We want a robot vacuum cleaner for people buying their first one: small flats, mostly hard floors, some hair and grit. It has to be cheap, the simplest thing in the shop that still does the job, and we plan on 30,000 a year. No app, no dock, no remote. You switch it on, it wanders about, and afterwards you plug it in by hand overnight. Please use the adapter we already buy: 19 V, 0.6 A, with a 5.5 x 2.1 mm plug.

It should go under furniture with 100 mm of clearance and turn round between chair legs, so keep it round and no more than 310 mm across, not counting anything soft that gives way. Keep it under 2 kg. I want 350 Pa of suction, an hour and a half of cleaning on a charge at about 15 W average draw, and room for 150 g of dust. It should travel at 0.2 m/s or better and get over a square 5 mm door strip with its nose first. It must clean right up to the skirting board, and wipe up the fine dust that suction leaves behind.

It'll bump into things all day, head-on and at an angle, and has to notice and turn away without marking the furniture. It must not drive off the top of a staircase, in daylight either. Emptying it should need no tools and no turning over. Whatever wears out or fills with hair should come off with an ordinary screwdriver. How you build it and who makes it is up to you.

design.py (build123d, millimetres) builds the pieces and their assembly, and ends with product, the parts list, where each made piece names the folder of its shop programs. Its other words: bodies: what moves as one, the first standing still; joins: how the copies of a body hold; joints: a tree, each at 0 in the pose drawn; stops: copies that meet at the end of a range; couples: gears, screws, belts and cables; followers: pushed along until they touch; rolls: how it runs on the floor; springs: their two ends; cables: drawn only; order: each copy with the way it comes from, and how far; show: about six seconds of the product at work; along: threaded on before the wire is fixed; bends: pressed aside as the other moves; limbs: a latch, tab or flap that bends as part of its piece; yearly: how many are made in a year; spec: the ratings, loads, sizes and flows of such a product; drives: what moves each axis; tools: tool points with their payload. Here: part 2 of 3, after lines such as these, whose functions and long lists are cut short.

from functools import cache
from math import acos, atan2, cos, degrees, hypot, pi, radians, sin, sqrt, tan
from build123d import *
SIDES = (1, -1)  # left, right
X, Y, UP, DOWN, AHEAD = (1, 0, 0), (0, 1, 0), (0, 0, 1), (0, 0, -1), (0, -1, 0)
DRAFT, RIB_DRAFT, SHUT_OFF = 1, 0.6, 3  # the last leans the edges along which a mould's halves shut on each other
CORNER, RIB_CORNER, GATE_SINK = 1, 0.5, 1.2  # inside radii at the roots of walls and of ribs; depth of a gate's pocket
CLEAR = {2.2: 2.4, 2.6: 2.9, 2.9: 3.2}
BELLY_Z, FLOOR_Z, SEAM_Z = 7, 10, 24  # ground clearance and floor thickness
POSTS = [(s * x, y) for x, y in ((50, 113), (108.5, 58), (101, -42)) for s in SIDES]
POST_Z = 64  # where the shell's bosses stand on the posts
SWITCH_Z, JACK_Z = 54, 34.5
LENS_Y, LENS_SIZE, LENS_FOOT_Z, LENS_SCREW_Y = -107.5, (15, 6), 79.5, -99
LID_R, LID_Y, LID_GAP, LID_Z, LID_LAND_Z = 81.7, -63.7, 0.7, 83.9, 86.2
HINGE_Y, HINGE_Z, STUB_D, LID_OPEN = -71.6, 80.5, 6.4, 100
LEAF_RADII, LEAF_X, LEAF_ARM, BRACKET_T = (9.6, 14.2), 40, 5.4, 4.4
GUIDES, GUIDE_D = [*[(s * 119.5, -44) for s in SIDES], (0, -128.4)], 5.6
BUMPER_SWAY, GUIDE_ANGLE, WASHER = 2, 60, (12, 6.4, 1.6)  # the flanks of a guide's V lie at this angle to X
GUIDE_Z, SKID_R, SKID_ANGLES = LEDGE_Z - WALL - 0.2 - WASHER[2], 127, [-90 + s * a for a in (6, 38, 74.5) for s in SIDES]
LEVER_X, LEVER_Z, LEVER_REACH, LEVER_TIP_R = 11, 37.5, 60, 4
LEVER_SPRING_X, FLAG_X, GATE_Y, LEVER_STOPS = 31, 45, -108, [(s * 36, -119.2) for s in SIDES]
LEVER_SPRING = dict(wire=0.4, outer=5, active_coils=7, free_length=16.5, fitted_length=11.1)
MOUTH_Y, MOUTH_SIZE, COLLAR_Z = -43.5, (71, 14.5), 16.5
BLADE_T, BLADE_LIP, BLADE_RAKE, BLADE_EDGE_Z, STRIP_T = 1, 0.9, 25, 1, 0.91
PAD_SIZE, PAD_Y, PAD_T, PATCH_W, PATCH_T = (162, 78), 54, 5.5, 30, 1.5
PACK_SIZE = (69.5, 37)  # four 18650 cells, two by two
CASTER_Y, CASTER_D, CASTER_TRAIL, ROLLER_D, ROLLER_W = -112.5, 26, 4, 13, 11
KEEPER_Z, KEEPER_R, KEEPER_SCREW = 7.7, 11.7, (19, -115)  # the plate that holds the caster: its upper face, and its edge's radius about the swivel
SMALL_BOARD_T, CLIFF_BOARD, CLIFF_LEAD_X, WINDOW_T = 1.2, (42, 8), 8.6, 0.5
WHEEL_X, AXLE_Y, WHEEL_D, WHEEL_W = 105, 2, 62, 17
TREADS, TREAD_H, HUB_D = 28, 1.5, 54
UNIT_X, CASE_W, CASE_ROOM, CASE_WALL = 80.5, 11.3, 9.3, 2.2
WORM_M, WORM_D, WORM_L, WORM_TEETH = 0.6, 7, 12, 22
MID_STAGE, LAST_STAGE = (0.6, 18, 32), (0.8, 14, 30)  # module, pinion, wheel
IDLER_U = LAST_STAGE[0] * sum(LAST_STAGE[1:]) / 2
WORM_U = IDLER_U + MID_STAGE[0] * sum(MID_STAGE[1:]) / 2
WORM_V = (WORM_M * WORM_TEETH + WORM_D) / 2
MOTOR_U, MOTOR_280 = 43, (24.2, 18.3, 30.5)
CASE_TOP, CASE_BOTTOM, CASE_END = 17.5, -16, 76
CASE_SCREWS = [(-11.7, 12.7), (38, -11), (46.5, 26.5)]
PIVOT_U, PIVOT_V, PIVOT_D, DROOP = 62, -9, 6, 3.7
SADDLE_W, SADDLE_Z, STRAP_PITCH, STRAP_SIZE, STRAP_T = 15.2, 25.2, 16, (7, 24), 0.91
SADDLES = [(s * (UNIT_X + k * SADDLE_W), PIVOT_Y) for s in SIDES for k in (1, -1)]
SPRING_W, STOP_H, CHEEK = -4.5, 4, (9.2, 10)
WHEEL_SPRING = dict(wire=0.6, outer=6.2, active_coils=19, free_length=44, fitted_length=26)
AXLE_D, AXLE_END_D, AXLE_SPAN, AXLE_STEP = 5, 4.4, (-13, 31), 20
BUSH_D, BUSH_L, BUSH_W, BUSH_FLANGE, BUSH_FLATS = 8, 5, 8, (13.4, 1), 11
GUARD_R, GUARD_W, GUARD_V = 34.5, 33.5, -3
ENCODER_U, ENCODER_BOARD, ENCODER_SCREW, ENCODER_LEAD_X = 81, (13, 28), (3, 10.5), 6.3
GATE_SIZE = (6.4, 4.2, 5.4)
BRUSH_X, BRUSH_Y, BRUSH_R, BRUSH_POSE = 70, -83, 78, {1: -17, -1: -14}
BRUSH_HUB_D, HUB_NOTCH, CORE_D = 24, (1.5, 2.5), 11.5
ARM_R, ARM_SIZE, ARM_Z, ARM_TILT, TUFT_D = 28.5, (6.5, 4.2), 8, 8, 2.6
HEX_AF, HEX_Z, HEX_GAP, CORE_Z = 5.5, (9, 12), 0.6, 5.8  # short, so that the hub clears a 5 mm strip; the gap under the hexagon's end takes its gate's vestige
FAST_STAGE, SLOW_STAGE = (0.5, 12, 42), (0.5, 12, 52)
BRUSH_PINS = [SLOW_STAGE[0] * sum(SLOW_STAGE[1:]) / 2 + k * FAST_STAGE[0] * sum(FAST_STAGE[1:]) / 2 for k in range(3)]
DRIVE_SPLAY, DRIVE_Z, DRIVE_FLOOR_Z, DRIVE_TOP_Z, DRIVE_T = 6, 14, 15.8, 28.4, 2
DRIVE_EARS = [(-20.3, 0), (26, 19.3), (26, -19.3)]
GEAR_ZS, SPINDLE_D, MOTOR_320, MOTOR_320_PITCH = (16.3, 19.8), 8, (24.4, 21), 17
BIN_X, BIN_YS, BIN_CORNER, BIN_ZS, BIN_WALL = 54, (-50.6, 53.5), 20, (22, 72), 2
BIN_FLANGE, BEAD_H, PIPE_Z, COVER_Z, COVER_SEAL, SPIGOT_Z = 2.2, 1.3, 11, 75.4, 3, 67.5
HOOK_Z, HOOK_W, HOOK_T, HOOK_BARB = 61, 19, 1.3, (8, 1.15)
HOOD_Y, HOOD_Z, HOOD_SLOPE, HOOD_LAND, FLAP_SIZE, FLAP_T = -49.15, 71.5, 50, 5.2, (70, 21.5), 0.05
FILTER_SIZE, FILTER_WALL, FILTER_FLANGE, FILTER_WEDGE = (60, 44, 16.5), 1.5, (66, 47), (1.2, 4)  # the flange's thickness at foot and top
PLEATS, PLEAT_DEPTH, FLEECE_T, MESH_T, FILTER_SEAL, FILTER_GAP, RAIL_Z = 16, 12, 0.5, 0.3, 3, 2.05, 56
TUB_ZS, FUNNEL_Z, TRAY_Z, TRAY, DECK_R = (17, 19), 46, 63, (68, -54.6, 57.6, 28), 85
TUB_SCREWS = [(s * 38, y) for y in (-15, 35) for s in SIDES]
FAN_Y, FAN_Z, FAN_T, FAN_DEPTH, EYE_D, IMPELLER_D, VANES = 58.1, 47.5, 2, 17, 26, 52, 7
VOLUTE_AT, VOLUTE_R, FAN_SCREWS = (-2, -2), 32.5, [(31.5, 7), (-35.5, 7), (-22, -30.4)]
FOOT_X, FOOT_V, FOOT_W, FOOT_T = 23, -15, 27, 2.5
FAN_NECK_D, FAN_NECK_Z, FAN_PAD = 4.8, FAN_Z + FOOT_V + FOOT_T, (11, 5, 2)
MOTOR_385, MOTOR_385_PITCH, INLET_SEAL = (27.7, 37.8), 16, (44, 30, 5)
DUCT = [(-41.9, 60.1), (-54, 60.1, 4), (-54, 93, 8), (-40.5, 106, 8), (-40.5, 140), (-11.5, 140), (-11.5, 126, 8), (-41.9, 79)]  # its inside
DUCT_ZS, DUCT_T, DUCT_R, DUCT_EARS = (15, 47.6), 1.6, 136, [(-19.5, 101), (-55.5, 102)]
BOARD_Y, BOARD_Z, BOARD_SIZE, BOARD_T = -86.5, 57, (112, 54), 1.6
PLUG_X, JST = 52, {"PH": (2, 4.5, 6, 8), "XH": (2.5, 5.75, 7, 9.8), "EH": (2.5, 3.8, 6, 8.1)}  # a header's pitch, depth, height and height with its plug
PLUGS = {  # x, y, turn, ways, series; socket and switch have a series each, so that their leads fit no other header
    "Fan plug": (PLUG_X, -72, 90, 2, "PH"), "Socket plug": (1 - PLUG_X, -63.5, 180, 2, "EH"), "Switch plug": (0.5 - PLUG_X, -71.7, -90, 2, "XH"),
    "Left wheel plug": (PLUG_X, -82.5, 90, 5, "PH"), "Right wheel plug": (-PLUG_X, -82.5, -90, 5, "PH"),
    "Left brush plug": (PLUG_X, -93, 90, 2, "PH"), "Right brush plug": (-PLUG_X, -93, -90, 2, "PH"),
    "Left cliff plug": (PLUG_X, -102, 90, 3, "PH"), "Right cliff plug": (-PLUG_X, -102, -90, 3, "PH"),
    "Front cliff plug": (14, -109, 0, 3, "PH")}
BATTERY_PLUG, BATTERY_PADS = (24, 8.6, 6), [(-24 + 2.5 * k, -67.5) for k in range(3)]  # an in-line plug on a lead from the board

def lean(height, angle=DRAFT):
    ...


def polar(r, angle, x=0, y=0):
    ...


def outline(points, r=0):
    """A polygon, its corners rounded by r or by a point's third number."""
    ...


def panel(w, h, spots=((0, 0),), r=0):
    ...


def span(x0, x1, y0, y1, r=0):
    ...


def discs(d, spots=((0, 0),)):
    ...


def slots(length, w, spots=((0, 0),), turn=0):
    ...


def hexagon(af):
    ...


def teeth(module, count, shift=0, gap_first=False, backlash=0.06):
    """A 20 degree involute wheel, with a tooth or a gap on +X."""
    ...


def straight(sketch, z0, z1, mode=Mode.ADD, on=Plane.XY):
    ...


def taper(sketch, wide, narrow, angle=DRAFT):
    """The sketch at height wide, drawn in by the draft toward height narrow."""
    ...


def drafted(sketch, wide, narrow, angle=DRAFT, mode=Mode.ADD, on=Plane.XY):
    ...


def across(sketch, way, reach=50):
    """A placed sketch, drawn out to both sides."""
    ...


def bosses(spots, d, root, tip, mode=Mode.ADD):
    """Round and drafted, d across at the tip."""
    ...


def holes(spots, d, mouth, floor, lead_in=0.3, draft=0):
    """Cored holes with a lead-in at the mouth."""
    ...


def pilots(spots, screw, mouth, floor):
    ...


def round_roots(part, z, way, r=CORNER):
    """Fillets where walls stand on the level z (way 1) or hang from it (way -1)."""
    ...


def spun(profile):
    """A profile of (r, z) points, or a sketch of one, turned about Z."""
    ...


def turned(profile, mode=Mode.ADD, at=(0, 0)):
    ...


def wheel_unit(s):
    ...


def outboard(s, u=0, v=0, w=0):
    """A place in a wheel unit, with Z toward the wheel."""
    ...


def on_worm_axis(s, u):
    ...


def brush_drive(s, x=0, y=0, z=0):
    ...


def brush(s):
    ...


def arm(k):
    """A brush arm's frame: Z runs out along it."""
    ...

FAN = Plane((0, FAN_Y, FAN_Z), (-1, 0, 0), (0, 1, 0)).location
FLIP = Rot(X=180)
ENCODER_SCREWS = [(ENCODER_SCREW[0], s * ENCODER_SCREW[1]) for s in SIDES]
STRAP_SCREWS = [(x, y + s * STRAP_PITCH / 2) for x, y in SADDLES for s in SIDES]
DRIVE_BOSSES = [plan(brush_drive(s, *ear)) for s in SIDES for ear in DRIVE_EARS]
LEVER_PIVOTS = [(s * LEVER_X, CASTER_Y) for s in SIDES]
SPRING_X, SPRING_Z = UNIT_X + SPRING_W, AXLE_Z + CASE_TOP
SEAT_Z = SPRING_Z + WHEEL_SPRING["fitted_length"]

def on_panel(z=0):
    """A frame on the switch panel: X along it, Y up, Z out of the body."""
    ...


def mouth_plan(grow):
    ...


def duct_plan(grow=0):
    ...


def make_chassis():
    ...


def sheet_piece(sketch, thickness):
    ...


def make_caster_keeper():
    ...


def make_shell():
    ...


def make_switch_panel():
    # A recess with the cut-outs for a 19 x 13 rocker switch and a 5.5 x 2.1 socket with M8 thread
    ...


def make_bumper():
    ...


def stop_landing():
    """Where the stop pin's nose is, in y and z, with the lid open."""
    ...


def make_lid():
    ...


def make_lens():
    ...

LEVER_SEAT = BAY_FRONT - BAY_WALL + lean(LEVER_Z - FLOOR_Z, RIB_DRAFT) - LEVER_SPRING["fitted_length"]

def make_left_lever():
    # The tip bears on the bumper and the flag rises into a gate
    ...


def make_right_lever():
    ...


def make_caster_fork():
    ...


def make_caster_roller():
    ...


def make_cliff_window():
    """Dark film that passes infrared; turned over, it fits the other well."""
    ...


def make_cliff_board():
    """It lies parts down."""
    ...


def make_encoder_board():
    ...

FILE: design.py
# Wheel units, whose cases are packed with grease

@cache
def case_plan(grow=0):
    shape = outline([(-16.5, CASE_BOTTOM, 5), (CASE_END, CASE_BOTTOM, 5), (CASE_END, 24.6, 3), (40.5, 24.6, 3), (33.5, CASE_TOP, 3), (-16.5, CASE_TOP, 5)])
    return offset(shape, grow, mode=Mode.PRIVATE) if grow else shape


def guard_plan(inner=0):
    half = discs(2 * GUARD_R) & span(-50, 50, GUARD_V, 50)
    return half - discs(2 * inner) if inner else half


def mudguard():
    """Its plate stands out from the outer half's floor, with a fillet onto the case's wall."""
    with BuildPart() as p:
        straight(case_plan(2 * GUARD_R), CASE_ROOM, CASE_W)
        drafted(guard_plan(GUARD_R - 2), CASE_W, GUARD_W, RIB_DRAFT)
        drafted(case_plan(), CASE_ROOM, 0, RIB_DRAFT)
        round_roots(p, CASE_ROOM, -1)
        straight(case_plan(-1), 0, CASE_ROOM, Mode.SUBTRACT)
        round_roots(p, CASE_W, 1)
        straight(guard_plan(), 0, GUARD_W, Mode.INTERSECT)
    return p.part


def case_half(part, s):
    """What both halves have: floor, walls, the motor's cradle, gear pin bosses, a bush seat and a trunnion. s is 1 for the outer half."""
    floor, face, pins, seat = s * CASE_ROOM, s * CASE_W, [(IDLER_U, 0), (WORM_U, 0)], discs(BUSH_FLATS + 3.4)
    cradle = span(MOTOR_U - 2.2, MOTOR_U - 0.1, -4.2, 23), span(MOTOR_U - 2.2, CASE_END - 1, -4.2, WORM_V - MOTOR_280[0] / 2 - 0.1)
    straight(case_plan(), floor, face)
    drafted(case_plan(), floor, 0, RIB_DRAFT)
    drafted(case_plan(-CASE_WALL), 0, floor, RIB_DRAFT, Mode.SUBTRACT)
    for wall in cradle:
        drafted(wall, floor, 0, RIB_DRAFT)
    bosses(pins, 5, floor, 8.2 if s > 0 else -4.2)
    straight(seat, s * BUSH_W, floor)
    straight(discs(BUSH_D + 4.4), face, s * (BUSH_W + BUSH_L))
    round_roots(part, face, s)
    round_roots(part, floor, -s)
    drafted(span(MOTOR_U - 0.2, CASE_END - CASE_WALL, WORM_V - 9, WORM_V + 9), 0, floor, RIB_DRAFT, Mode.SUBTRACT)  # square where the motor's can seats
    if s > 0:
        add(mudguard())
    straight(discs(6.4, CASE_SCREWS[2:]), floor, face)
    bosses(CASE_SCREWS, 6.2, floor, 0)
    holes(pins, 2.05, 8.2 if s > 0 else -4.2, s * 10.1, draft=RIB_DRAFT)
    straight(seat - panel(20, BUSH_FLATS + 0.3), s * BUSH_W, s * (BUSH_W - BUSH_FLANGE[1]))  # lugs for the bush's flats
    holes([(0, 0)], BUSH_D - 0.06, s * BUSH_W, s * (BUSH_W + BUSH_L))
    bosses([(PIVOT_U, PIVOT_V)], PIVOT_D - 0.1, face, face + s * 6)
    holes([(PIVOT_U, PIVOT_V)], 2.5, face + s * 6, face, draft=DRAFT)


def motor_openings():
    straight(discs(6.3, [(WORM_V, 0)]), MOTOR_U - 3, MOTOR_U, Mode.SUBTRACT, Plane.YZ)
    straight(outline([(WORM_V - 11, 0), (WORM_V - 10.8, 5.3), (WORM_V + 10.8, 5.3), (WORM_V + 11, 0), (WORM_V + 10.8, -5.3), (WORM_V - 10.8, -5.3)]),
             CASE_END - 3, CASE_END + 1, Mode.SUBTRACT, Plane.YZ)


@cache
def make_left_inner_case():
    screws = [(ENCODER_U + u, WORM_V + v) for u, v in ENCODER_SCREWS]
    tongue = case_plan(1 - CASE_WALL) - case_plan(-CASE_WALL) - panel(12, 12, CASE_SCREWS) - span(MOTOR_U - 4, 90, -5, 40)
    with BuildPart() as p:
        case_half(p, -1)
        drafted(tongue, 0, 1.2, 3)
        motor_openings()
        holes(CASE_SCREWS, CLEAR[2.9], 0, -CASE_W, draft=RIB_DRAFT)
        # Two cheeks lead the spring onto its peg, whose end is the upper stop
        add(Pos(0, CASE_TOP, SPRING_W) * Rot(X=-90) * spun([(0, -1), (2.2, -1), (2.2, STOP_H - 2), (1.4, STOP_H), (0, STOP_H)]))
        for s in SIDES:
            cheek = [(3.4, -1), (3.9, STOP_H), (CHEEK[0] - 1.5, CHEEK[1]), (CHEEK[0], CHEEK[1] - 1), (5.9, STOP_H - 0.6), (5.6, -1)]
            straight(outline([(s * u, CASE_TOP + v) for u, v in cheek]), SPRING_W - 2.5, SPRING_W + 2.5)
        # Shelf for the encoder's board
        straight(span(CASE_END - 3, ENCODER_U + 9, WORM_V - 14, WORM_V + 14, 2) - span(CASE_END + 1.2, ENCODER_U + 7.6, WORM_V - 7, WORM_V + 7, 1), -CASE_W, -CASE_ROOM)
        bosses(screws, 5, -CASE_W, -15.4)
        pilots(screws, 2.2, -CASE_ROOM, -15.4)
    return p.part


@cache
def make_left_outer_case():
    rebate = case_plan(1.1 - CASE_WALL) - case_plan(-CASE_WALL - 0.2) - panel(11.4, 11.4, CASE_SCREWS) - span(MOTOR_U - 3.7, 90, -4.7, 40)
    with BuildPart() as p:
        case_half(p, 1)
        straight(rebate, 0, 1.4, Mode.SUBTRACT)
        motor_openings()
        pilots(CASE_SCREWS, 2.9, 0, CASE_ROOM)
    return p.part


@cache
def make_right_inner_case():
    with BuildPart() as p:
        add(make_left_inner_case().mirror(Plane.XY))
    return p.part


@cache
def make_right_outer_case():
    with BuildPart() as p:
        add(make_left_outer_case().mirror(Plane.XY))
    return p.part


WORM_LEAD, WORM_TIP, WORM_ROOT, WORM_BORE = pi * WORM_M, WORM_D / 2 + WORM_M, WORM_D / 2 - 1.25 * WORM_M, 2
WORM_GROOVE = 0.5  # width at the root, with the backlash


@cache
def make_worm():
    """One start, right hand."""
    reach = WORM_TIP + 0.2
    flank = WORM_GROOVE / 2 + lean(reach - WORM_ROOT, 20)
    section = Plane.XZ.location * outline([(WORM_ROOT, -WORM_GROOVE / 2), (reach, -flank), (reach, flank), (WORM_ROOT, WORM_GROOVE / 2)]).face()
    groove = Solid.sweep(section, Edge.make_helix(WORM_LEAD, WORM_LEAD, WORM_D / 2), is_frenet=True)
    with BuildPart() as p:
        straight(discs(2 * WORM_TIP), -WORM_L / 2, WORM_L / 2)
        for k in range(-4, 4):
            add(Pos(Z=k * WORM_LEAD) * groove, mode=Mode.SUBTRACT)
        straight(discs(WORM_BORE), -WORM_L / 2, WORM_L / 2, Mode.SUBTRACT)
    return p.part


@cache
def make_worm_gear():
    """Straight teeth draw from a plain mould; the worm bears on them 0.8 mm off its middle, well within their width."""
    with BuildPart() as p:
        straight(teeth(WORM_M, WORM_TEETH), -2, 2.5)
        straight(teeth(*MID_STAGE[:2], gap_first=True), 2.5, 8)
        straight(discs(9), -2, 0.8, Mode.SUBTRACT)
        drafted(discs(4.6), 0.8, -4)
        holes([(0, 0)], 2.15, -4, 8)
    return p.part


@cache
def make_idler_gear():
    with BuildPart() as p:
        straight(teeth(*LAST_STAGE[:2], 0.2, True), -4, 3.6)
        straight(teeth(MID_STAGE[0], MID_STAGE[2]), 3.6, 7.6)
        straight(discs(5), 7.6, 8)
        straight(discs(14) - discs(5), 5.8, 7.6, Mode.SUBTRACT)
        holes([(0, 0)], 2.15, -4, 8)
    return p.part


@cache
def make_axle_gear():
    hub = BUSH_W - BUSH_FLANGE[1] - 0.2
    with BuildPart() as p:
        straight(teeth(LAST_STAGE[0], LAST_STAGE[2], -0.2), -3, 3)
        for s in SIDES:
            straight(discs(17), s * 1.2, s * 3, Mode.SUBTRACT)
            bosses([(0, 0)], 9, 0, s * hub)
        holes([(0, 0)], AXLE_D - 0.1, hub, -hub)
        straight(span(2, 5, -1.1, 1.1), -hub, GATE_SINK - hub, Mode.SUBTRACT)  # a pocket keeps the gate's vestige off the bush
    return p.part


def axle_profile():
    (z0, z1), r, e = AXLE_SPAN, AXLE_D / 2, AXLE_END_D / 2
    return [(0, z0), (r - 0.4, z0), (r, z0 + 0.4), (r, AXLE_STEP - 0.6), (e, AXLE_STEP), (e, z1 - 0.4), (e - 0.4, z1), (0, z1)]


@cache
def make_axle():
    """Knurled under the gear and under the wheel."""
    with BuildPart() as p:
        turned(axle_profile())
    return p.part


BUSH_BORE = AXLE_D + 0.08


def bush_flange():
    return discs(BUSH_FLANGE[0]) & panel(20, BUSH_FLATS)


@cache
def make_bush():
    """Two flats keep it from turning; its flange lies between the case and the axle gear, so it can't creep out."""
    with BuildPart() as p:
        straight(bush_flange(), -BUSH_FLANGE[1], 0)
        straight(discs(BUSH_D), 0, BUSH_L)
        straight(discs(BUSH_BORE), -BUSH_FLANGE[1], BUSH_L, Mode.SUBTRACT)
    return p.part


def rim_line(grow=0):
    """The tyre's seat, with a bead in the middle."""
    r, w = HUB_D / 2 + grow, WHEEL_W / 2
    return [(r - 0.12, -w), (r, -1.6), (r + 0.5, -0.8), (r + 0.6, 0), (r + 0.5, 0.8), (r, 1.6), (r - 0.12, w)]


@cache
def make_wheel_hub():
    r, w, shoulder = HUB_D / 2, WHEEL_W / 2, WHEEL_X - UNIT_X - AXLE_STEP
    inner_end = -w - 1
    with BuildPart() as p:
        turned([*rim_line(), (r - 2, w), (r - 2.2, 1), (4.9, 1), (4.7, w), (0, w), (0, inner_end), (4.7, inner_end), (4.9, -1), (r - 2.2, -1), (r - 2, -w)])
        spokes = Sketch() + [Rot(Z=60 * k) * span(4, r - 1.5, -0.8, 0.8) for k in range(6)]
        for s in SIDES:
            drafted(spokes, 0, s * (w - 1.5))
            round_roots(p, s, s)
        straight(discs(AXLE_END_D - 0.07), inner_end, w, Mode.SUBTRACT)
        for s, end in zip(SIDES, (w, inner_end)):
            holes([(0, 0)], AXLE_D + 0.4, end, s * shoulder, 0.1, DRAFT)
    return p.part


@cache
def make_tyre():
    """Its bore is 2% under the rim, over which it is stretched."""
    r, w, pitch = WHEEL_D / 2, WHEEL_W / 2, 360 / TREADS
    with BuildPart() as p:
        turned([*rim_line(-0.6), (r, w), (r, -w)])
        for s in SIDES:
            grooves = Sketch() + [Rot(Z=pitch * (k + (s + 1) / 4)) * outline([(r - TREAD_H, -1.3), (r + 1, -1.9), (r + 1, 1.9), (r - TREAD_H, 1.3)]) for k in range(TREADS)]
            straight(grooves, 0, s * w, Mode.SUBTRACT)
    return p.part


@cache
def make_encoder_cap():
    fins = Sketch() + [Rot(Z=60 * k) * outline([(1.7, -0.6), (6.2, -1.6), (6.2, 1.6), (1.7, 0.6)]) for k in range(6)]
    with BuildPart() as p:
        straight(discs(4.2), -2.4, 3.6)
        straight(fins, -0.6, 0.6)
        holes([(0, 0)], 2, 3.6, -2.4, 0.2)
    return p.part


def make_pivot_strap():
    return sheet_piece(panel(*STRAP_SIZE, r=1.5) - discs(CLEAR[2.2], [(0, s * STRAP_PITCH / 2) for s in SIDES]), STRAP_T)


def coil(spring):
    return sheet_piece(discs(spring["outer"]) - discs(spring["outer"] - 2 * spring["wire"]), spring["fitted_length"])


def make_wheel_spring():
    return coil(WHEEL_SPRING)


def make_lever_spring():
    return coil(LEVER_SPRING)


# Brushes, and their drives

def drive_plan(grow=0):
    a, b, far = 14.3 + grow, 12.3 + grow, BRUSH_PINS[2]
    turn = degrees(acos((a - b) / far))
    with BuildSketch() as s:
        with BuildLine():
            ThreePointArc(polar(a, turn), (-a, 0), polar(a, -turn))
            ThreePointArc(polar(b, turn, far), (far + b, 0), polar(b, -turn, far))
            for k in SIDES:
                Line(polar(a, k * turn), polar(b, k * turn, far))
        make_face()
    return s.sketch


def drive_flange():
    return drive_plan(2.2) + [slots(14, 7, [polar(-3.5, a, *ear)], a) for ear, a in zip(DRIVE_EARS, (180, 90, -90))]


GEAR_PINS = [(x, 0) for x in BRUSH_PINS[:2]]


@cache
def make_brush_case():
    # A greased tub with seats for the gear pins and the spindle
    with BuildPart() as p:
        drafted(drive_plan(1.8), DRIVE_TOP_Z - DRIVE_T, DRIVE_Z)
        straight(drive_flange(), DRIVE_TOP_Z - DRIVE_T, DRIVE_TOP_Z)
        drafted(drive_plan(), DRIVE_TOP_Z, DRIVE_FLOOR_Z, RIB_DRAFT, Mode.SUBTRACT)
        round_roots(p, DRIVE_FLOOR_Z, 1)
        for spot, z in zip(GEAR_PINS, GEAR_ZS):
            bosses([spot], 4.4, DRIVE_FLOOR_Z, z - 0.1)
            holes([spot], 2.05, z - 0.1, DRIVE_Z + 1, draft=RIB_DRAFT)
        straight(discs(SPINDLE_D + 4), DRIVE_FLOOR_Z, GEAR_ZS[0])
        holes([(0, 0)], SPINDLE_D + 0.25, GEAR_ZS[0], DRIVE_Z)
        holes(DRIVE_EARS, CLEAR[2.9], DRIVE_TOP_Z, DRIVE_TOP_Z - DRIVE_T)
    return p.part


@cache
def make_brush_cover():
    # It carries the motor, and a spigot for the output gear
    top, motor = DRIVE_TOP_Z + DRIVE_T, BRUSH_PINS[2]
    with BuildPart() as p:
        straight(drive_flange(), DRIVE_TOP_Z, top)
        straight((drive_plan(-0.15) - drive_plan(-1.25)) - span(20, motor + 5, -20, 20), DRIVE_TOP_Z, DRIVE_TOP_Z - 1)
        for spot, z in zip(GEAR_PINS, GEAR_ZS):
            bosses([spot], 4, DRIVE_TOP_Z, z + 7.7)
            holes([spot], 2.05, z + 7.7, top - 1, 0.1)
        bosses([(0, 0)], 3.8, DRIVE_TOP_Z, DRIVE_TOP_Z - 6)
        holes([(motor, 0)], 6.3, top, DRIVE_TOP_Z)
        holes([(motor, s * MOTOR_320_PITCH / 2) for s in SIDES], 2.2, top, DRIVE_TOP_Z)
        holes(DRIVE_EARS, CLEAR[2.9], DRIVE_TOP_Z, top)
    return p.part


@cache
def make_brush_pinion():
    with BuildPart() as p:
        straight(teeth(*FAST_STAGE[:2], 0.2, True), 0, 4)
        holes([(0, 0)], 2, 4, 0, 0.2)
    return p.part


@cache
def make_brush_gear():
    with BuildPart() as p:
        straight(teeth(*FAST_STAGE[:2], 0.2, True), 0, 4.6)
        straight(teeth(FAST_STAGE[0], FAST_STAGE[2], -0.2), 4.6, 7.5)
        straight(discs(16.6) - discs(5), 6.4, 7.5, Mode.SUBTRACT)
        holes([(0, 0)], 2.15, 7.5, 0, 0.2)
    return p.part


@cache
def make_brush_spindle():
    # The output gear, whose 5.5 mm hexagon takes the brush; the screw draws the brush onto its shoulder
    z, shoulder = GEAR_ZS[0] + 0.1, HEX_Z[1] - 0.1
    with BuildPart() as p:
        straight(teeth(SLOW_STAGE[0], SLOW_STAGE[2], -0.2), z, z + 4)
        straight(discs(21.5), z + 2.2, z + 4, Mode.SUBTRACT)
        straight(discs(SPINDLE_D), shoulder, z + 1)
        bosses([(0, 0)], SPINDLE_D - 0.6, z + 1, DRIVE_TOP_Z - 0.3)
        drafted(hexagon(HEX_AF), shoulder, HEX_Z[0] + HEX_GAP, RIB_DRAFT)
        bosses([(0, 0)], 3.95, DRIVE_TOP_Z - 0.3, z + 1, Mode.SUBTRACT)
        pilots([(0, 0)], 2.2, HEX_Z[0] + HEX_GAP, z + 1)
    return p.part


def make_felt_washer():
    return sheet_piece(discs(16) - discs(SPINDLE_D), 2)


@cache
def make_brush_core():
    # Three lugs key it into the soft arms
    lugs = Sketch() + [Rot(Z=60 + 120 * k) * span(4, 9, -1.5, 1.5) for k in range(3)]
    with BuildPart() as p:
        bosses([(0, 0)], CORE_D, 7.5, CORE_Z)
        bosses([(0, 0)], CORE_D, 7.5, HEX_Z[1] - 0.1)
        straight(lugs, 7.5, 8.5)
        drafted(hexagon(HEX_AF + 0.12), HEX_Z[1], HEX_Z[0], RIB_DRAFT, Mode.SUBTRACT)
        holes([(0, 0)], 5.4, CORE_Z, HEX_Z[0] - 1.4)
        holes([(0, 0)], CLEAR[2.2], HEX_Z[0] - 1.4, HEX_Z[0], 0.1)
    return p.part


TUFT_DEPTH, ARM_TOP = 8, ARM_Z + ARM_SIZE[1] / 2 - 0.5


@cache
def brush_arms_blank():
    w, h = ARM_SIZE
    with BuildPart() as p:
        turned([(0, CORE_Z), (BRUSH_HUB_D / 2 - 0.6, CORE_Z, 1), (BRUSH_HUB_D / 2, ARM_TOP - lean(BRUSH_HUB_D / 2, ARM_TILT)), (BRUSH_HUB_D / 2 - 0.3, 9.5), (0, 9.5)])
        section = outline([(-h / 2, -w / 2), (h / 2, 0.3 - w / 2, 0.8), (h / 2, w / 2 - 0.3, 0.8), (-h / 2, w / 2)])
        notches = Sketch() + [Rot(Z=120 * k) * span(BRUSH_HUB_D / 2 - HUB_NOTCH[1] - 1, BRUSH_HUB_D, -w / 2 - HUB_NOTCH[0], w / 2 + HUB_NOTCH[0]) for k in range(3)]
        straight(notches, 0, HEX_Z[1], Mode.SUBTRACT)
        for k in range(3):
            straight(section, 7, ARM_R, on=Plane(arm(k)))
        add(make_brush_core(), mode=Mode.SUBTRACT)
        straight(discs(CORE_D - 2), 0, HEX_Z[1], Mode.SUBTRACT)
    return p.part


@cache
def make_brush_arms():
    with BuildPart() as p:
        add(brush_arms_blank())
        for k in range(3):
            straight(discs(TUFT_D), ARM_R - TUFT_DEPTH, ARM_R, Mode.SUBTRACT, Plane(arm(k)))
    return p.part


@cache
def make_tuft():
    lift = lean(BRUSH_R, ARM_TILT) - (ARM_Z - 1.05) / cos(radians(ARM_TILT))
    strands = [(0, y / 2) for y in range(-2, 3)] + [(x, y / 4) for x in (-1, 1) for y in (-3, -1, 1, 3)]
    with BuildPart() as p:
        straight(discs(TUFT_D), ARM_R - TUFT_DEPTH, ARM_R)
        with BuildSketch(Plane.XY.offset(ARM_R)):
            Circle(TUFT_D / 2)
        with BuildSketch(Plane.XY.offset(ARM_R + 12)):
            Ellipse(1.3, 2.5)
        loft()
        for x, y in strands:
            root, tip = Vector(0.62 * x, 1.7 * y, ARM_R + 11.5), Vector(0.62 * x - lift, 4.8 * y, BRUSH_R)
            add(Solid.make_cylinder(0.36, (tip - root).length, Plane(root, z_dir=tip - root)))
    return p.part


# Bin, its well and the fan

def bin_plan(z, grow=0):
    """The bin's outside at height z."""
    g = lean(z - BIN_ZS[0]) + grow
    return span(-BIN_X - g, BIN_X + g, BIN_YS[0] - g, BIN_YS[1] + g, BIN_CORNER + g)


def tray_plan(z, grow=0):
    (x, front, rear, r), g = TRAY, lean(z - TRAY_Z) + grow
    return span(-x - g, x + g, front - g, rear + g, r + g)


FLANGE_X = BIN_X + lean(BIN_ZS[1] - BIN_ZS[0]) + BIN_FLANGE
BRACKET_X, HOOK_X = LEAF_X + 0.3 + BRACKET_T / 2, FLANGE_X + 0.2


def fan_notch():
    return taper(span(-38.4, 38.4, BIN_YS[1] - 2.5, 70), TUB_ZS[0], FAN_Z + VOLUTE_R - 1.2, SHUT_OFF)


def pivot_saddle():
    """The seat of the lid's pivot, in y and z."""
    r, bottom = STUB_D / 2 + 0.1, HINGE_Z - STUB_D / 2 - 0.05
    flank = lambda s, z: (HINGE_Y + s * (r + 0.05 + lean(z - HINGE_Z, SHUT_OFF)), z)
    return outline([flank(-1, LID_Z), (*flank(-1, bottom), r), (*flank(1, bottom), r), flank(1, LID_Z)])


def at_hooks(profile, width):
    """A profile in x and z at both ends of the bin's cover, as wide as this at the cover's top and narrower below."""
    strip = across(Plane.XZ.location * profile, Y) & taper(panel(200, width), COVER_Z + 2, HOOK_Z - 6, SHUT_OFF)[0]
    return [strip, Rot(Z=180) * strip]


def hook_windows():
    top, inner = COVER_Z + 2, HOOK_X - 2.3
    return at_hooks(outline([(inner, top), (inner + lean(top - HOOK_Z, SHUT_OFF), HOOK_Z), (HOOK_X - 0.1, HOOK_Z), (HOOK_X + 0.2, top)]), HOOK_BARB[0])


def well_room(tub, tray, drop=0, shift=0):
    """Tub, funnel and tray, each grown by so much. The funnel leads the bin into the tub."""
    neck, mouth = Pos(0, shift) * bin_plan(FUNNEL_Z - drop, tub), tray_plan(TRAY_Z - drop, tray)
    funnel = Solid.make_loft([Pos(Z=z - drop) * sketch.face().outer_wire() for sketch, z in ((neck, FUNNEL_Z), (mouth, TRAY_Z))], True)
    return [*taper(neck, FUNNEL_Z - drop, TUB_ZS[1] - 2 * drop), funnel, *taper(tray_plan(LID_Z, tray), LID_Z, TRAY_Z - drop)]


@cache
def make_bin_well():
    deck, springs = LID_Z - 2, [(s * SPRING_X, AXLE_Y) for s in SIDES]
    with BuildPart() as p:
        add(well_room(2.6, 2, 1))
        straight(discs(2 * DECK_R), deck, LID_Z)
        round_roots(p, deck, -1)
        straight(span(-DECK_R, DECK_R, -DECK_R, -57), deck - CORNER, LID_Z, Mode.SUBTRACT)
        # Seats and stops of the wheel springs, which are pushed on and hang there while the well goes in; cable fingers
        bosses(springs, 8, deck, SEAT_Z)
        drafted(panel(5, 1.6, [(s * (SPRING_X - 5), AXLE_Y) for s in SIDES]), deck, SEAT_Z)
        drafted(discs(WHEEL_SPRING["outer"] - 2 * WHEEL_SPRING["wire"] + 0.06, springs), SEAT_Z, SPRING_Z + STOP_H, 2)
        drafted(panel(1.8, 8, [(s * 63.6, y) for y in (-16, 22) for s in SIDES]), 57, 31, RIB_DRAFT)
        # The lid's brackets: a saddle for each pivot, and under it a leg that the stop pin lands on
        nose_y, nose_z = stop_landing()
        leg_y = nose_y - lean(LID_Z - 1 - nose_z, RIB_DRAFT) + 0.03
        for s in SIDES:
            sides = s * (BRACKET_X - BRACKET_T / 2), s * (BRACKET_X + BRACKET_T / 2)
            for front, rear, bottom in ((HINGE_Y - 9.5, TRAY[1], HINGE_Z - 6.3), (HINGE_Y - 6.3, TRAY[1], HINGE_Z - 9.5), (HINGE_Y - 2.8, HINGE_Y + 2.8, HINGE_Z - 11.1),
                                        (leg_y, TRAY[1], TRAY_Z - 2)):
                drafted(span(*sides, front, rear), LID_Z - 0.4, bottom, RIB_DRAFT)
            straight(pivot_saddle(), *sides, Mode.SUBTRACT, Plane.YZ)
        add(well_room(0.4, 0, shift=0.25), mode=Mode.SUBTRACT)  # its front wall holds the bin against the inlet gasket
        bosses(springs, 3.6, LID_Z, SEAT_Z + 2, Mode.SUBTRACT)
        straight(panel(2, 60, [(s * 24, 10) for s in SIDES]), TUB_ZS[1], BIN_ZS[0])
        round_roots(p, TUB_ZS[1], 1)
        # Ways for the bin's pipe, the fan, the shell's scoop and the lid's catch
        straight(mouth_plan(0.8), TUB_ZS[0], TUB_ZS[1], Mode.SUBTRACT)
        add(taper(mouth_plan(0.75), TUB_ZS[1], BIN_ZS[0])[0] & well_room(0.4, 0, shift=0.25)[0], mode=Mode.SUBTRACT)
        add(fan_notch(), mode=Mode.SUBTRACT)
        straight(span(-45, 22, 67, 95, 3), deck, LID_Z, Mode.SUBTRACT)
        holes(TUB_SCREWS, CLEAR[2.9], *TUB_ZS)
    return p.part


HOOD = Pos(0, HOOD_Y, HOOD_Z) * Rot(X=-HOOD_SLOPE)  # on the pipe's sloping end: Y runs down the slope


def over_hood(y=-5, z=0):
    """All that lies above the hood's slope, from y on."""
    return HOOD * Solid.make_box(100, 60, 40, Plane((-50, y, z)))


def pipe_bore():
    """It ends under the land that the flap is stuck to."""
    roof = over_hood(z=-1.5) & taper(span(-50, 50, -60, (HOOD * Pos(0, HOOD_LAND)).position.Y), BIN_ZS[1] + 5, PIPE_Z)[0]
    return taper(mouth_plan(-1.4), PIPE_Z, BIN_ZS[1], RIB_DRAFT)[0] - roof - over_hood()


def leaning_wall(z):
    """A frame on the inside of the bin's rear wall: Y up the wall, Z into the bin."""
    return Pos(0, BIN_YS[1] - BIN_WALL + lean(z - BIN_ZS[0]), z) * Rot(X=90 - DRAFT)


FILTER = leaning_wall(BIN_ZS[0] + BIN_WALL + FILTER_FLANGE[1] / 2 + 0.1) * Pos(Z=FILTER_GAP)


def wedge(v):
    """The thickness of the filter's flange, v above its middle."""
    foot, top = FILTER_WEDGE
    return (foot + top) / 2 + (top - foot) * v / FILTER_FLANGE[1]

@cache
def make_bin():
    (bottom, top), half, ear = BIN_ZS, FILTER_SIZE[0] / 2 + 0.4, FILTER_FLANGE[0] / 2 + 0.3
    floor, rear, foot = bottom + BIN_WALL, BIN_YS[1] - BIN_WALL, -FILTER_FLANGE[1] / 2
    # The inlet pipe passes into the mouth below; inside it rises above the dust, and its end slopes down from the wall
    riser = (mouth_plan(0.7) & span(-50, 50, MOUTH_Y, 0)) + span(-MOUTH_SIZE[0] / 2 - 0.7, MOUTH_SIZE[0] / 2 + 0.7, BIN_YS[0] + 0.1, MOUTH_Y)
    # Two rails wedge the filter's flange onto its gasket; their fences stop a filter that comes back to front
    rails = Sketch() + [outline([(s * x, rear + y) for x, y in ((half, 1), (ear + 2, 1), (ear + 2, -7), (half + 2, -7), (half + 2, -19), (half, -19))]) for s in SIDES]
    mouth = RAIL_Z - floor + foot
    profile = outline([(foot - 1, -6), (foot - 1, wedge(foot - 1)), (mouth - 3, wedge(mouth - 3)), (mouth + 1, wedge(mouth) + 2.4), (mouth + 1, -6)])
    slot = across(FILTER * Plane.YZ.location * profile, X) & taper(panel(2 * (ear + lean(top - floor, RIB_DRAFT)), 200), top, bottom, RIB_DRAFT)[0]
    with BuildPart() as p:
        drafted(bin_plan(top), top, bottom)
        chamfer(p.edges().group_by(Axis.Z)[0], 1.2)
        straight(bin_plan(top, BIN_FLANGE), top - 2, top)
        round_roots(p, top - 2, -1)
        drafted(panel(3.2, 1.8, [(s * (FLANGE_X - 1.6), k * 2) for s in SIDES for k in SIDES]), top - 2, HOOK_Z, RIB_DRAFT)
        drafted(bin_plan(top, -BIN_WALL), top, floor, mode=Mode.SUBTRACT)
        straight(bin_plan(top, -0.2) - bin_plan(top, -1.4), top, top + BEAD_H)  # the bead that the cover's gasket seals on
        round_roots(p, top, 1, RIB_CORNER)
        drafted(mouth_plan(-0.15), floor, PIPE_Z, RIB_DRAFT)
        add(taper(riser, floor, top, RIB_DRAFT)[0] - over_hood())
        flanks = [edge for edge in p.edges() if abs(abs(edge.center().X) - MOUTH_SIZE[0] / 2) < 1 and edge.center().Y < MOUTH_Y - 3 and edge.length > 40]
        fillet(flanks, 1.5 * CORNER)
        round_roots(p, floor, 1)
        add(pipe_bore(), mode=Mode.SUBTRACT)
        add([rail - slot for rail in taper(rails, floor, RAIL_Z, RIB_DRAFT)])
        straight(discs(INLET_SEAL[1], [(0, FAN_Z)]), -rear + 0.5, -rear - 4, Mode.SUBTRACT, Plane.XZ)
    return p.part


# A hook in x and z, from its root down the inside, round the tab that a fingertip lifts, and up again
HOOK = [(HOOK_X + x, z) for x, z in ((0, COVER_Z), (0.2, HOOK_Z - 2.7), (4.6, HOOK_Z - 4.6), (5.1, HOOK_Z - 3.4), (HOOK_T + 0.17, HOOK_Z - 1.8), (HOOK_T, COVER_Z))]


@cache
def make_bin_cover():
    top, rim, (barb_w, barb) = COVER_Z + 2, BIN_ZS[1], HOOK_BARB
    catch = outline([(HOOK_X - barb, COVER_Z), (HOOK_X - barb, HOOK_Z - 0.4), HOOK[1], (HOOK_X + 0.6, HOOK_Z - 2), (HOOK_X + 0.6, COVER_Z)])
    # The spigot's rear gap is narrower than the hood, so that a cover the wrong way round stands high and can't latch
    gaps = span(-MOUTH_SIZE[0] / 2 - 1.7, MOUTH_SIZE[0] / 2 + 1.7, -60, -40) + span(-FILTER_FLANGE[0] / 2 - 0.6, FILTER_FLANGE[0] / 2 + 0.6, 40, 60)
    with BuildPart() as p:
        drafted(bin_plan(rim, -BIN_WALL - 0.25), COVER_Z, SPIGOT_Z)
        chamfer(p.edges().group_by(Axis.Z)[0], 0.9)
        drafted(bin_plan(rim, -BIN_WALL - 2.2), SPIGOT_Z, COVER_Z, mode=Mode.SUBTRACT)
        straight(bin_plan(rim, BIN_FLANGE) + panel(2 * (HOOK_X + HOOK_T), HOOK_W - 2 * lean(2, SHUT_OFF)), COVER_Z, top)
        round_roots(p, COVER_Z, -1, RIB_CORNER)
        drafted(gaps, SPIGOT_Z, COVER_Z, mode=Mode.SUBTRACT)
        add(at_hooks(outline(HOOK), HOOK_W))
        add(at_hooks(catch, barb_w))
        # The grip, between two ribs that keep the cover's ends down on the gasket
        for ribs in (panel(60, 2), panel(2, 96, [(s * 30, 1.5) for s in SIDES])):
            drafted(ribs, top, LID_Z - 0.2, 2)
        round_roots(p, top, 1, RIB_CORNER)
        add(hook_windows(), mode=Mode.SUBTRACT)
    return p.part


def make_bin_gasket():
    """Soft sponge, about 15 kPa where the bin's bead squeezes it by 30%."""
    return sheet_piece(bin_plan(BIN_ZS[1], BIN_FLANGE - 0.3) - bin_plan(BIN_ZS[1], -BIN_WALL), COVER_SEAL)


def make_flap():
    """Stuck on along its upper edge, it hangs shut by its weight; about 40 Pa lifts its lower edge 8 mm, away from the wall."""
    return sheet_piece(span(-FLAP_SIZE[0] / 2, FLAP_SIZE[0] / 2, 0.3, FLAP_SIZE[1], 1), FLAP_T)


FILTER_ROOM = [size - 2 * FILTER_WALL for size in FILTER_SIZE[:2]]
GRID_Z = FILTER_SIZE[2] - FILTER_WALL


def filter_room():
    return taper(panel(*[size + 0.35 for size in FILTER_ROOM], r=0.3), 0, GRID_Z, RIB_DRAFT)


@cache
def make_filter_frame():
    (w, h, t), (wide, high), (a, b) = FILTER_SIZE, FILTER_FLANGE, FILTER_ROOM
    flange = outline([(-high / 2, 0), (high / 2, 0), (high / 2 - 0.1, wedge(high / 2)), (1 - high / 2, wedge(1 - high / 2)), (-high / 2, 0.6)])
    with BuildPart() as p:
        straight(flange, -wide / 2, wide / 2, on=Plane.YZ)
        drafted(panel(wide, high + 1, r=2), 0, t, RIB_DRAFT, Mode.INTERSECT)
        drafted(panel(w + 0.3, h + 0.3, r=2), 0, t, RIB_DRAFT)
        # The grip reaches up to the cover, which keeps the filter down
        straight(span(-10, 10, h / 2, COVER_Z - 0.3 - FILTER.position.Z, 1), 0, 2)
        add(filter_room(), mode=Mode.SUBTRACT)
        straight(panel(a / 3 - 1.8, b / 2 - 2.2, [(i * (a / 3 - 0.3), s * (b / 4 - 0.3)) for i in (-1, 0, 1) for s in SIDES], 1), GRID_Z, t, Mode.SUBTRACT)
    return p.part


def make_filter_mesh():
    """It keeps fluff off the pleats, and is brushed clean."""
    return sheet_piece(panel(*FILTER_ROOM, r=0.5), MESH_T)


def pleat_face(grow):
    """One face of the pleats, in x and z: the upper for a positive grow."""
    r = (FILTER_ROOM[0] - FLEECE_T) / (2 * PLEATS - 1) / 2
    low, high, edges = r + FLEECE_T / 2, PLEAT_DEPTH - r - FLEECE_T / 2, []
    for k in range(2 * PLEATS):
        x, side = r * (2 * k + 1 - 2 * PLEATS), (-1) ** k
        edges.append(Edge.make_line((x - side * grow, low if 0 < k < 2 * PLEATS - 1 else 0), (x - side * grow, high)))
        if k < 2 * PLEATS - 1:
            z, bend = high if side > 0 else low, r + side * grow
            edges.append(Edge.make_three_point_arc((x + r - bend, z), (x + r, z + side * bend), (x + r + bend, z)))
    return edges


@cache
def make_filter_fleece():
    """Folded into pleats, it has 160 cm2. Its ends are potted in the frame."""
    upper, lower = pleat_face(FLEECE_T / 2), pleat_face(-FLEECE_T / 2)
    ends = [Edge.make_line(upper[k] @ 0, lower[k] @ 0) for k in (0, -1)]
    with BuildPart() as p:
        straight(Sketch([Face(Wire(upper + lower + ends))]), -FILTER_ROOM[1] / 2, FILTER_ROOM[1] / 2, on=Plane.XZ)
    return p.part


def filter_gasket_edges():
    """Its foot clears the fillet of the bin's floor."""
    w, h = FILTER_ROOM[0], FILTER_ROOM[1] - 2 * CORNER
    return panel(w + 2 * FILTER_SEAL, h + 2 * FILTER_SEAL, r=2), panel(w, h, r=2)


def make_filter_gasket():
    """Soft sponge; between frame and wall it is squeezed by 32%."""
    outside, window = filter_gasket_edges()
    return sheet_piece(outside - window, FILTER_SEAL)


def make_inlet_gasket():
    return sheet_piece(discs(INLET_SEAL[0]) - discs(INLET_SEAL[1]), INLET_SEAL[2])


def volute_plan(grow=0, reach=40):
    (x, y), r = VOLUTE_AT, VOLUTE_R + grow
    with BuildSketch() as s:
        with BuildLine():
            tongue = (x + sqrt(r**2 - (grow - 10) ** 2), y - 10 + grow)
            ThreePointArc((x, y - r), (x - r, y), tongue)
            Polyline(tongue, (reach, tongue[1]), (reach, y - r), (x, y - r))
        make_face()
    return s.sketch


GASKET_SEAT = Pos(Z=-0.75) * Rot(X=DRAFT)  # it leans as the bin's wall does, and squeezes the foam by 32%


def scroll_outlet():
    y = VOLUTE_AT[1]
    return taper(span(35, 45, y - VOLUTE_R + FAN_T + 0.2, y - 10 - FAN_T - 0.2), FAN_DEPTH, FAN_T + CORNER, SHUT_OFF)


@cache
def make_fan_scroll():
    grille = discs(EYE_D) - discs(6) - [Rot(Z=60 * k) * panel(EYE_D + 2, 1.4) for k in range(3)]
    with BuildPart() as p:
        drafted(volute_plan(), FAN_DEPTH, 0, RIB_DRAFT)
        bosses(FAN_SCREWS, 5, FAN_DEPTH, 6)
        drafted(volute_plan(-FAN_T, 40 - FAN_T), FAN_DEPTH, FAN_T, RIB_DRAFT, Mode.SUBTRACT)
        round_roots(p, FAN_T, 1)
        add(scroll_outlet(), mode=Mode.SUBTRACT)
        straight(discs(INLET_SEAL[0] + 2), 0, 1.8, on=Plane(GASKET_SEAT))
        drafted(grille, -2, FAN_T, mode=Mode.SUBTRACT)
        pilots(FAN_SCREWS, 2.2, FAN_DEPTH, 7.6)
    return p.part


@cache
def make_fan_back():
    top = FAN_DEPTH + FAN_T
    root = lean(FOOT_W - top, RIB_DRAFT)
    with BuildPart() as p:
        straight(volute_plan() + discs(6, FAN_SCREWS), FAN_DEPTH, top)
        straight((volute_plan(-FAN_T - 0.15) - volute_plan(-FAN_T - 1.25, 45)) & span(-50, 12, -50, 50), FAN_DEPTH, FAN_DEPTH - 1)
        # Two slotted feet, each with a gusset; their screws seat on the chassis's necks, which sets the pads' squeeze at 15%
        for s in SIDES:
            drafted(span(s * (FOOT_X - 6.5), s * (FOOT_X + 5.5), FOOT_V - root, FOOT_V + FOOT_T + root), top, FOOT_W + 5, RIB_DRAFT)
            drafted(span(s * (FOOT_X - 6.5), s * (FOOT_X - 4.7), FOOT_V + 1, FOOT_V + 9), top, FOOT_W + 1)
            straight(slots(14, FAN_NECK_D + 0.3, [(s * FOOT_X, FOOT_W + 6.85 - FAN_NECK_D / 2)], 90), -FOOT_V + 1, -FOOT_V - FOOT_T - 1, Mode.SUBTRACT, Plane.XZ)
        holes([(0, 0)], 10.1, top, FAN_DEPTH)
        holes([(s * MOTOR_385_PITCH / 2, 0) for s in SIDES], 2.7, top, FAN_DEPTH, 0.1)
        holes(FAN_SCREWS, CLEAR[2.2], FAN_DEPTH, top)
    return p.part


def duct_room():
    """The passage, its inlet at the scroll's outlet, and its outlet at the slots."""
    (bottom, top), (x, y) = DUCT_ZS, DUCT[0]
    passage = taper(duct_plan(), bottom, top - DUCT_T, RIB_DRAFT)[0]
    passage = passage.fillet(CORNER, passage.edges().group_by(Axis.Z)[-1]) & taper(discs(2 * (DUCT_R - DUCT_T)), bottom, top, RIB_DRAFT)[0]
    inlet = taper(span(x - 2, x + 3.5, y + 0.2, FAN_Y + FAN_DEPTH + 0.8), bottom, FAN_Z + VOLUTE_AT[1] - 10 - FAN_T, SHUT_OFF)
    outlet = taper(span(DUCT[4][0] + 0.2, DUCT[5][0] - 0.2, DUCT_R - 12, DUCT_R + 4), bottom, top - DUCT_T - CORNER, SHUT_OFF)
    return [passage, *inlet, *outlet]


@cache
def make_exhaust_duct():
    """It stands on the chassis's curb, and leads the air from the scroll to the slots in the rear wall."""
    bottom, top = DUCT_ZS
    with BuildPart() as p:
        drafted(duct_plan(DUCT_T), bottom, top, RIB_DRAFT)
        fillet(p.edges().group_by(Axis.Z)[-1], CORNER + DUCT_T)
        straight(Sketch() + [slots(15, 9, [polar(3, turn, *ear)], turn) for ear, turn in zip(DUCT_EARS, (147, -46))], bottom, bottom + DUCT_T)
        drafted(discs(2 * DUCT_R), bottom, top, RIB_DRAFT, Mode.INTERSECT)
        add(duct_room(), mode=Mode.SUBTRACT)
        holes(DUCT_EARS, FAN_NECK_D + 0.3, bottom, bottom + DUCT_T)
    return p.part


def vane_plan():
    """Vanes that curve backward."""
    with BuildSketch() as s:
        with BuildLine():
            arc = ThreePointArc(polar(EYE_D / 2 - 0.5, 0), polar(19, -26), polar(IMPELLER_D / 2 - 1, -48))
            offset(arc, 0.65, side=Side.BOTH)
        make_face()
    return Sketch() + [Rot(Z=360 * k / VANES) * s.sketch for k in range(VANES)]


VANE_ZS = (4.6, 12.6)


@cache
def make_impeller():
    with BuildPart() as p:
        straight(discs(IMPELLER_D), VANE_ZS[1], VANE_ZS[1] + 1.6)
        drafted(vane_plan(), VANE_ZS[1], VANE_ZS[0])
        drafted(discs(8), VANE_ZS[1], 6, 8)
        holes([(0, 0)], 2.3, VANE_ZS[1] + 1.6, 6)
    return p.part


@cache
def make_shroud():
    """A lip round its rim centres it on the vanes."""
    r, z = IMPELLER_D / 2, VANE_ZS[0]
    with BuildPart() as p:
        turned([(EYE_D / 2, z - 1.4), (r + 0.7, z - 1.4), (r + 0.7, z + 0.6), (r - 0.25, z + 0.6), (r - 0.3, z), (EYE_D / 2, z)])
    return p.part


def make_fan_pad():
    return sheet_piece(discs(FAN_PAD[0]) - discs(FAN_PAD[1]), FAN_PAD[2])


# Bought parts

def pan_screw(d, length, head_d, head_h, point=0.0):
    with BuildPart() as p:
        turned([(0, -length), (d / 2 - 0.4 * d * bool(point) - 0.2 * (not point), -length), (d / 2, (point or 0.25) - length), (d / 2, 0), (head_d / 2, 0),
                (head_d / 2, 0.5 * head_h), (head_d / 3, head_h), (0, head_h)])
        straight(panel(0.55 * head_d, 0.12 * head_d) + panel(0.12 * head_d, 0.55 * head_d), 0.45 * head_h, head_h, Mode.SUBTRACT)
    return p.part


@cache
def make_tapping_screw(d, length):
    return pan_screw(d, length, 1.9 * d, 0.83 * d, 0.8 * d)


@cache
def make_sunk_screw():
    """Countersunk, 2.2 x 6.5; its head stands 0.2 mm proud of the plate at z = 0."""
    with BuildPart() as p:
        turned([(0, -6.3), (0.22, -6.3), (1.1, -4.54), (1.1, -0.9), (1.9, -0.1), (1.9, 0.2), (0, 0.2)])
        straight(panel(2.1, 0.5) + panel(0.5, 2.1), -0.5, 0.2, Mode.SUBTRACT)
    return p.part


@cache
def make_machine_screw(d, length):
    return pan_screw(d, length, 2 * d, 0.82 * d)


@cache
def make_flange_screw(length):
    with BuildPart() as p:
        add(pan_screw(2.6, length, 5, 2.4))
        straight(discs(8), 0, 0.7)
    return p.part


@cache
def make_dowel(length):
    with BuildPart() as p:
        turned([(0, 0), (0.8, 0), (1, 0.2), (1, length - 0.2), (0.8, length), (0, length)])
    return p.part


def make_knurled_pin():
    with BuildPart() as p:
        add(make_dowel(18))
        straight(discs(2.1), 15, 17.7)
    return p.part


def motor_can(d, length, nose, shaft, flats=0, pitch=0, thread=0):
    """Its front face lies at z = 0; two solder tags stand at the rear."""
    with BuildPart() as p:
        straight(discs(d) & panel(d + 1, flats) if flats else discs(d), -length, 0)
        straight(discs(nose), -length - 1.6, 1.6)
        straight(panel(0.5, 2.4, [(s * (d / 2 - 3), 0) for s in SIDES]), -length, -length - 4)
        straight(discs(shaft + 0.08), -length - 2, 2, Mode.SUBTRACT)
        straight(discs(0.6 * d), -length + 3, -5, Mode.SUBTRACT)
        if pitch:
            straight(discs(thread, [(0, s * pitch / 2) for s in SIDES]), -3.5, 0, Mode.SUBTRACT)
    return p.part


def motor_rotor(d, length, shaft, front, rear, *knurls):
    with BuildPart() as p:
        straight(discs(shaft), -length - rear, front)
        for knurl in knurls:
            straight(discs(shaft + 0.08), *knurl)
        straight(discs(0.6 * d - 0.2), -length + 3.1, -5.1)
    return p.part


def make_pack():
    length, side = PACK_SIZE
    with BuildPart() as p:
        straight(panel(side, side, [(0, side / 2)], 9.2), -length / 2, length / 2, on=Plane.YZ)
    return p.part


def make_gate():
    w, h, t = GATE_SIZE
    with BuildPart() as p:
        straight(panel(w, h), 0, t)
        straight(panel(3, h), 1.2, t, Mode.SUBTRACT)
    return p.part


@cache
def make_plug(ways, series):
    """A JST header with its keyed plug in it."""
    pitch, depth, height, mated = JST[series]
    w = pitch * (ways + 1) - 0.1
    with BuildPart() as p:
        straight(panel(w, depth, [(0, -0.55)]), 0, height)
        straight(panel(w - 0.1, depth - 1.1, [(0, -0.3)]), height, mated)
        straight(panel(pitch * ways - 3, 0.6, [(0, depth / 2 - 0.75)]), 2, height, Mode.SUBTRACT)
    return p.part


def make_battery_plug():
    """Both halves of a three-way JST SM connector, with its latch."""
    length, w, h = BATTERY_PLUG
    with BuildPart() as p:
        straight(panel(length, w), 0, h - 1.5)
        straight(span(-7, 5, -2, 2), h - 1.5, h)
    return p.part


def make_switch():
    with BuildPart() as p:
        straight(panel(19, 12.7), -11, 0)
        straight(panel(21, 15), 0, 2)
        straight(panel(0.8, 4.8, [(-3.5, 0), (3.5, 0)]), -17.1, -11)
        straight(outline([(-8.3, 2), (8.3, 2), (8.3, 5.1), (-8.3, 3)]), -5, 5, on=Plane.XZ)
    return p.part


def make_jack():
    with BuildPart() as p:
        turned([(0, -13), (3.25, -13), (3.25, -8), (4, -8), (4, 0), (5, 0), (5, 2), (2.85, 2), (2.85, -7), (1, -7), (1, 1), (0, 1)])
    return p.part


def make_jack_nut():
    return sheet_piece(hexagon(13) - discs(8), 4)


def copies(name, *numbers):
    return [f"{name}-{n}" for n in numbers]


def every(name, count):
    return copies(name, *range(1, count + 1))


if __name__ == "__main__":
    screw, machine_screw, flange_screw = make_tapping_screw, make_machine_screw, make_flange_screw
    wheel_can, wheel_rotor = motor_can(MOTOR_280[0], MOTOR_280[2], 6.2, 2, MOTOR_280[1]), motor_rotor(MOTOR_280[0], MOTOR_280[2], 2, 16.5, 10, (4.5, 16), (-40, -34.6))
    brush_can, brush_rotor = motor_can(*MOTOR_320, 6.2, 2, 0, MOTOR_320_PITCH, 2), motor_rotor(*MOTOR_320, 2, 6.2, 0, (2.4, 5.8))
    fan_can, fan_rotor = motor_can(*MOTOR_385, 10, 2.3, 0, MOTOR_385_PITCH, 2.5), motor_rotor(*MOTOR_385, 2.3, 13, 0, (5, 12.5))
    gate, strap, wheel_spring, lever_spring = make_gate(), make_pivot_strap(), make_wheel_spring(), make_lever_spring()
    cliff_board, encoder_board, felt_washer, fan_pad = make_cliff_board(), make_encoder_board(), make_felt_washer(), make_fan_pad()
    patch, cliff_window = sheet_piece(panel(PATCH_W, PAD_SIZE[1] - 4), PATCH_T), make_cliff_window()

    encoder = lambda s: outboard(s, ENCODER_U, WORM_V, -CASE_ROOM)
    brush_motor = lambda s: brush_drive(s, BRUSH_PINS[2], 0, DRIVE_TOP_Z + DRIVE_T) * FLIP
    fan_motor = FAN * Pos(Z=FAN_DEPTH + FAN_T) * FLIP * Rot(Z=90)
    roller = Pos(0, CASTER_Y + CASTER_TRAIL, ROLLER_D / 2) * Rot(Y=90)
    plug = lambda name: Pos(*PLUGS[name][:2], BOARD_Z + BOARD_T) * Rot(Z=PLUGS[name][2]) * make_plug(*PLUGS[name][3:])
    strip_z, washer = BELLY_Z - STRIP_T, sheet_piece(discs(WASHER[0]) - discs(WASHER[1]), WASHER[2])

    assembly = Compound(children=[
        Location() * make_chassis(),  # Chassis-1
        Location() * make_shell(),  # Shell-1
        *[Pos(*spot, POST_Z - 2) * FLIP * screw(2.9, 9.5) for spot in POSTS],  # Shell screw
        Location() * make_lid(),  # Lid-1
        Location() * make_lens(),  # Lens-1
        Pos(0, LENS_SCREW_Y, LENS_FOOT_Z - 1.6) * FLIP * screw(2.2, 6.5),  # Lens screw-1
        on_panel() * make_switch_panel(),  # Switch panel-1
        on_panel(SWITCH_Z) * Rot(Z=90) * make_switch(),  # Power switch-1
        on_panel(JACK_Z) * make_jack(),  # Charging socket-1
        on_panel(JACK_Z) * Pos(Z=-6) * make_jack_nut(),  # Socket nut-1
        Location() * make_bumper(),  # Bumper-1
        *[Pos(*spot, GUIDE_Z) * FLIP * flange_screw(6) for spot in GUIDES],  # Bumper screw
        *[Pos(*spot, GUIDE_Z) * washer for spot in GUIDES],  # Bumper washer
        Pos(*LEVER_PIVOTS[0], LEVER_Z) * make_left_lever(),  # Left lever-1
        Pos(*LEVER_PIVOTS[1], LEVER_Z) * make_right_lever(),  # Right lever-1
        *[Pos(*spot, LEVER_Z + 2.5) * flange_screw(8) for spot in LEVER_PIVOTS],  # Lever screw
        *[Pos(s * LEVER_SPRING_X, LEVER_SEAT, LEVER_Z) * Rot(X=-90) * lever_spring for s in SIDES],  # Lever spring

        outboard(1) * make_left_inner_case(),  # Left inner case-1
        outboard(1) * make_left_outer_case(),  # Left outer case-1
        wheel_unit(-1) * make_right_inner_case(),  # Right inner case-1
        wheel_unit(-1) * make_right_outer_case(),  # Right outer case-1
        *[wheel_unit(s) * Pos(*spot, -s * CASE_W) * Rot(X=90 + 90 * s) * screw(2.9, 19) for s in SIDES for spot in CASE_SCREWS],  # Case screw
        *[on_worm_axis(s, MOTOR_U) * wheel_can for s in SIDES],  # Wheel motor
        *[on_worm_axis(s, MOTOR_U) * wheel_rotor for s in SIDES],  # Wheel rotor
        *[on_worm_axis(s, WORM_U) * make_worm() for s in SIDES],  # Worm
        *[on_worm_axis(s, ENCODER_U) * make_encoder_cap() for s in SIDES],  # Encoder cap
        *[outboard(s, WORM_U) * make_worm_gear() for s in SIDES],  # Worm gear
        *[outboard(s, IDLER_U) * make_idler_gear() for s in SIDES],  # Idler gear
        *[outboard(s, u, 0, -10) * make_dowel(20) for s in SIDES for u in (IDLER_U, WORM_U)],  # Wheel gear pin
        *[outboard(s) * make_axle_gear() for s in SIDES],  # Axle gear
        *[outboard(s) * make_axle() for s in SIDES],  # Axle
        *[outboard(s) * Rot(X=turn) * Pos(Z=BUSH_W) * make_bush() for s in SIDES for turn in (180, 0)],  # Bush
        *[outboard(s, w=WHEEL_X - UNIT_X) * make_wheel_hub() for s in SIDES],  # Wheel hub
        *[outboard(s, w=WHEEL_X - UNIT_X) * make_tyre() for s in SIDES],  # Tyre
        *[encoder(s) * encoder_board for s in SIDES],  # Encoder board
        *[encoder(s) * Pos(Z=SMALL_BOARD_T) * gate for s in SIDES],  # Encoder gate
        *[encoder(s) * Pos(*spot, SMALL_BOARD_T) * screw(2.2, 6.5) for s in SIDES for spot in ENCODER_SCREWS],  # Encoder screw
        *[Pos(*spot, SADDLE_Z) * strap for spot in SADDLES],  # Pivot strap
        *[Pos(*spot, SADDLE_Z + STRAP_T) * screw(2.2, 6.5) for spot in STRAP_SCREWS],  # Strap screw
        *[Pos(s * SPRING_X, AXLE_Y, SPRING_Z) * wheel_spring for s in SIDES],  # Wheel spring

        Pos(0, CASTER_Y) * make_caster_fork(),  # Caster fork-1
        roller * make_caster_roller(),  # Caster roller-1
        roller * Pos(Z=-9) * make_knurled_pin(),  # Caster pin-1
        Pos(Z=KEEPER_Z - STRIP_T) * make_caster_keeper(),  # Caster keeper-1
        Pos(*KEEPER_SCREW, KEEPER_Z - STRIP_T) * FLIP * make_sunk_screw(),  # Keeper screw-1

        *[brush_drive(s) * make_brush_case() for s in SIDES],  # Brush case
        *[brush_drive(s) * make_brush_cover() for s in SIDES],  # Brush cover
        *[Pos(*spot, DRIVE_TOP_Z + DRIVE_T) * screw(2.9, 13) for spot in DRIVE_BOSSES],  # Drive screw
        *[brush_motor(s) * brush_can for s in SIDES],  # Brush motor
        *[brush_motor(s) * brush_rotor for s in SIDES],  # Brush rotor
        *[brush_motor(s) * Pos(0, k * MOTOR_320_PITCH / 2, DRIVE_T) * machine_screw(2, 4) for s in SIDES for k in SIDES],  # Brush motor screw
        *[brush_drive(s, BRUSH_PINS[2], 0, DRIVE_TOP_Z - 4.2) * make_brush_pinion() for s in SIDES],  # Brush pinion
        *[brush_drive(s, BRUSH_PINS[0], 0, GEAR_ZS[0]) * make_brush_gear() for s in SIDES],  # Slow brush gear
        *[brush_drive(s, BRUSH_PINS[1], 0, GEAR_ZS[1]) * make_brush_gear() for s in SIDES],  # Fast brush gear
        *[brush_drive(s, *spot, DRIVE_Z + 1.1) * make_dowel(14) for s in SIDES for spot in GEAR_PINS],  # Brush gear pin
        *[brush(s) * make_brush_spindle() for s in SIDES],  # Brush spindle
        *[brush_drive(s, z=DRIVE_Z - 2) * felt_washer for s in SIDES],  # Felt washer
        brush(1) * make_brush_core(),  # Left brush core-1
        brush(-1) * make_brush_core(),  # Right brush core-1
        *[brush(s) * make_brush_arms() for s in SIDES],  # Brush arms
        *[brush(s) * arm(k) * make_tuft() for s in SIDES for k in range(3)],  # Tuft
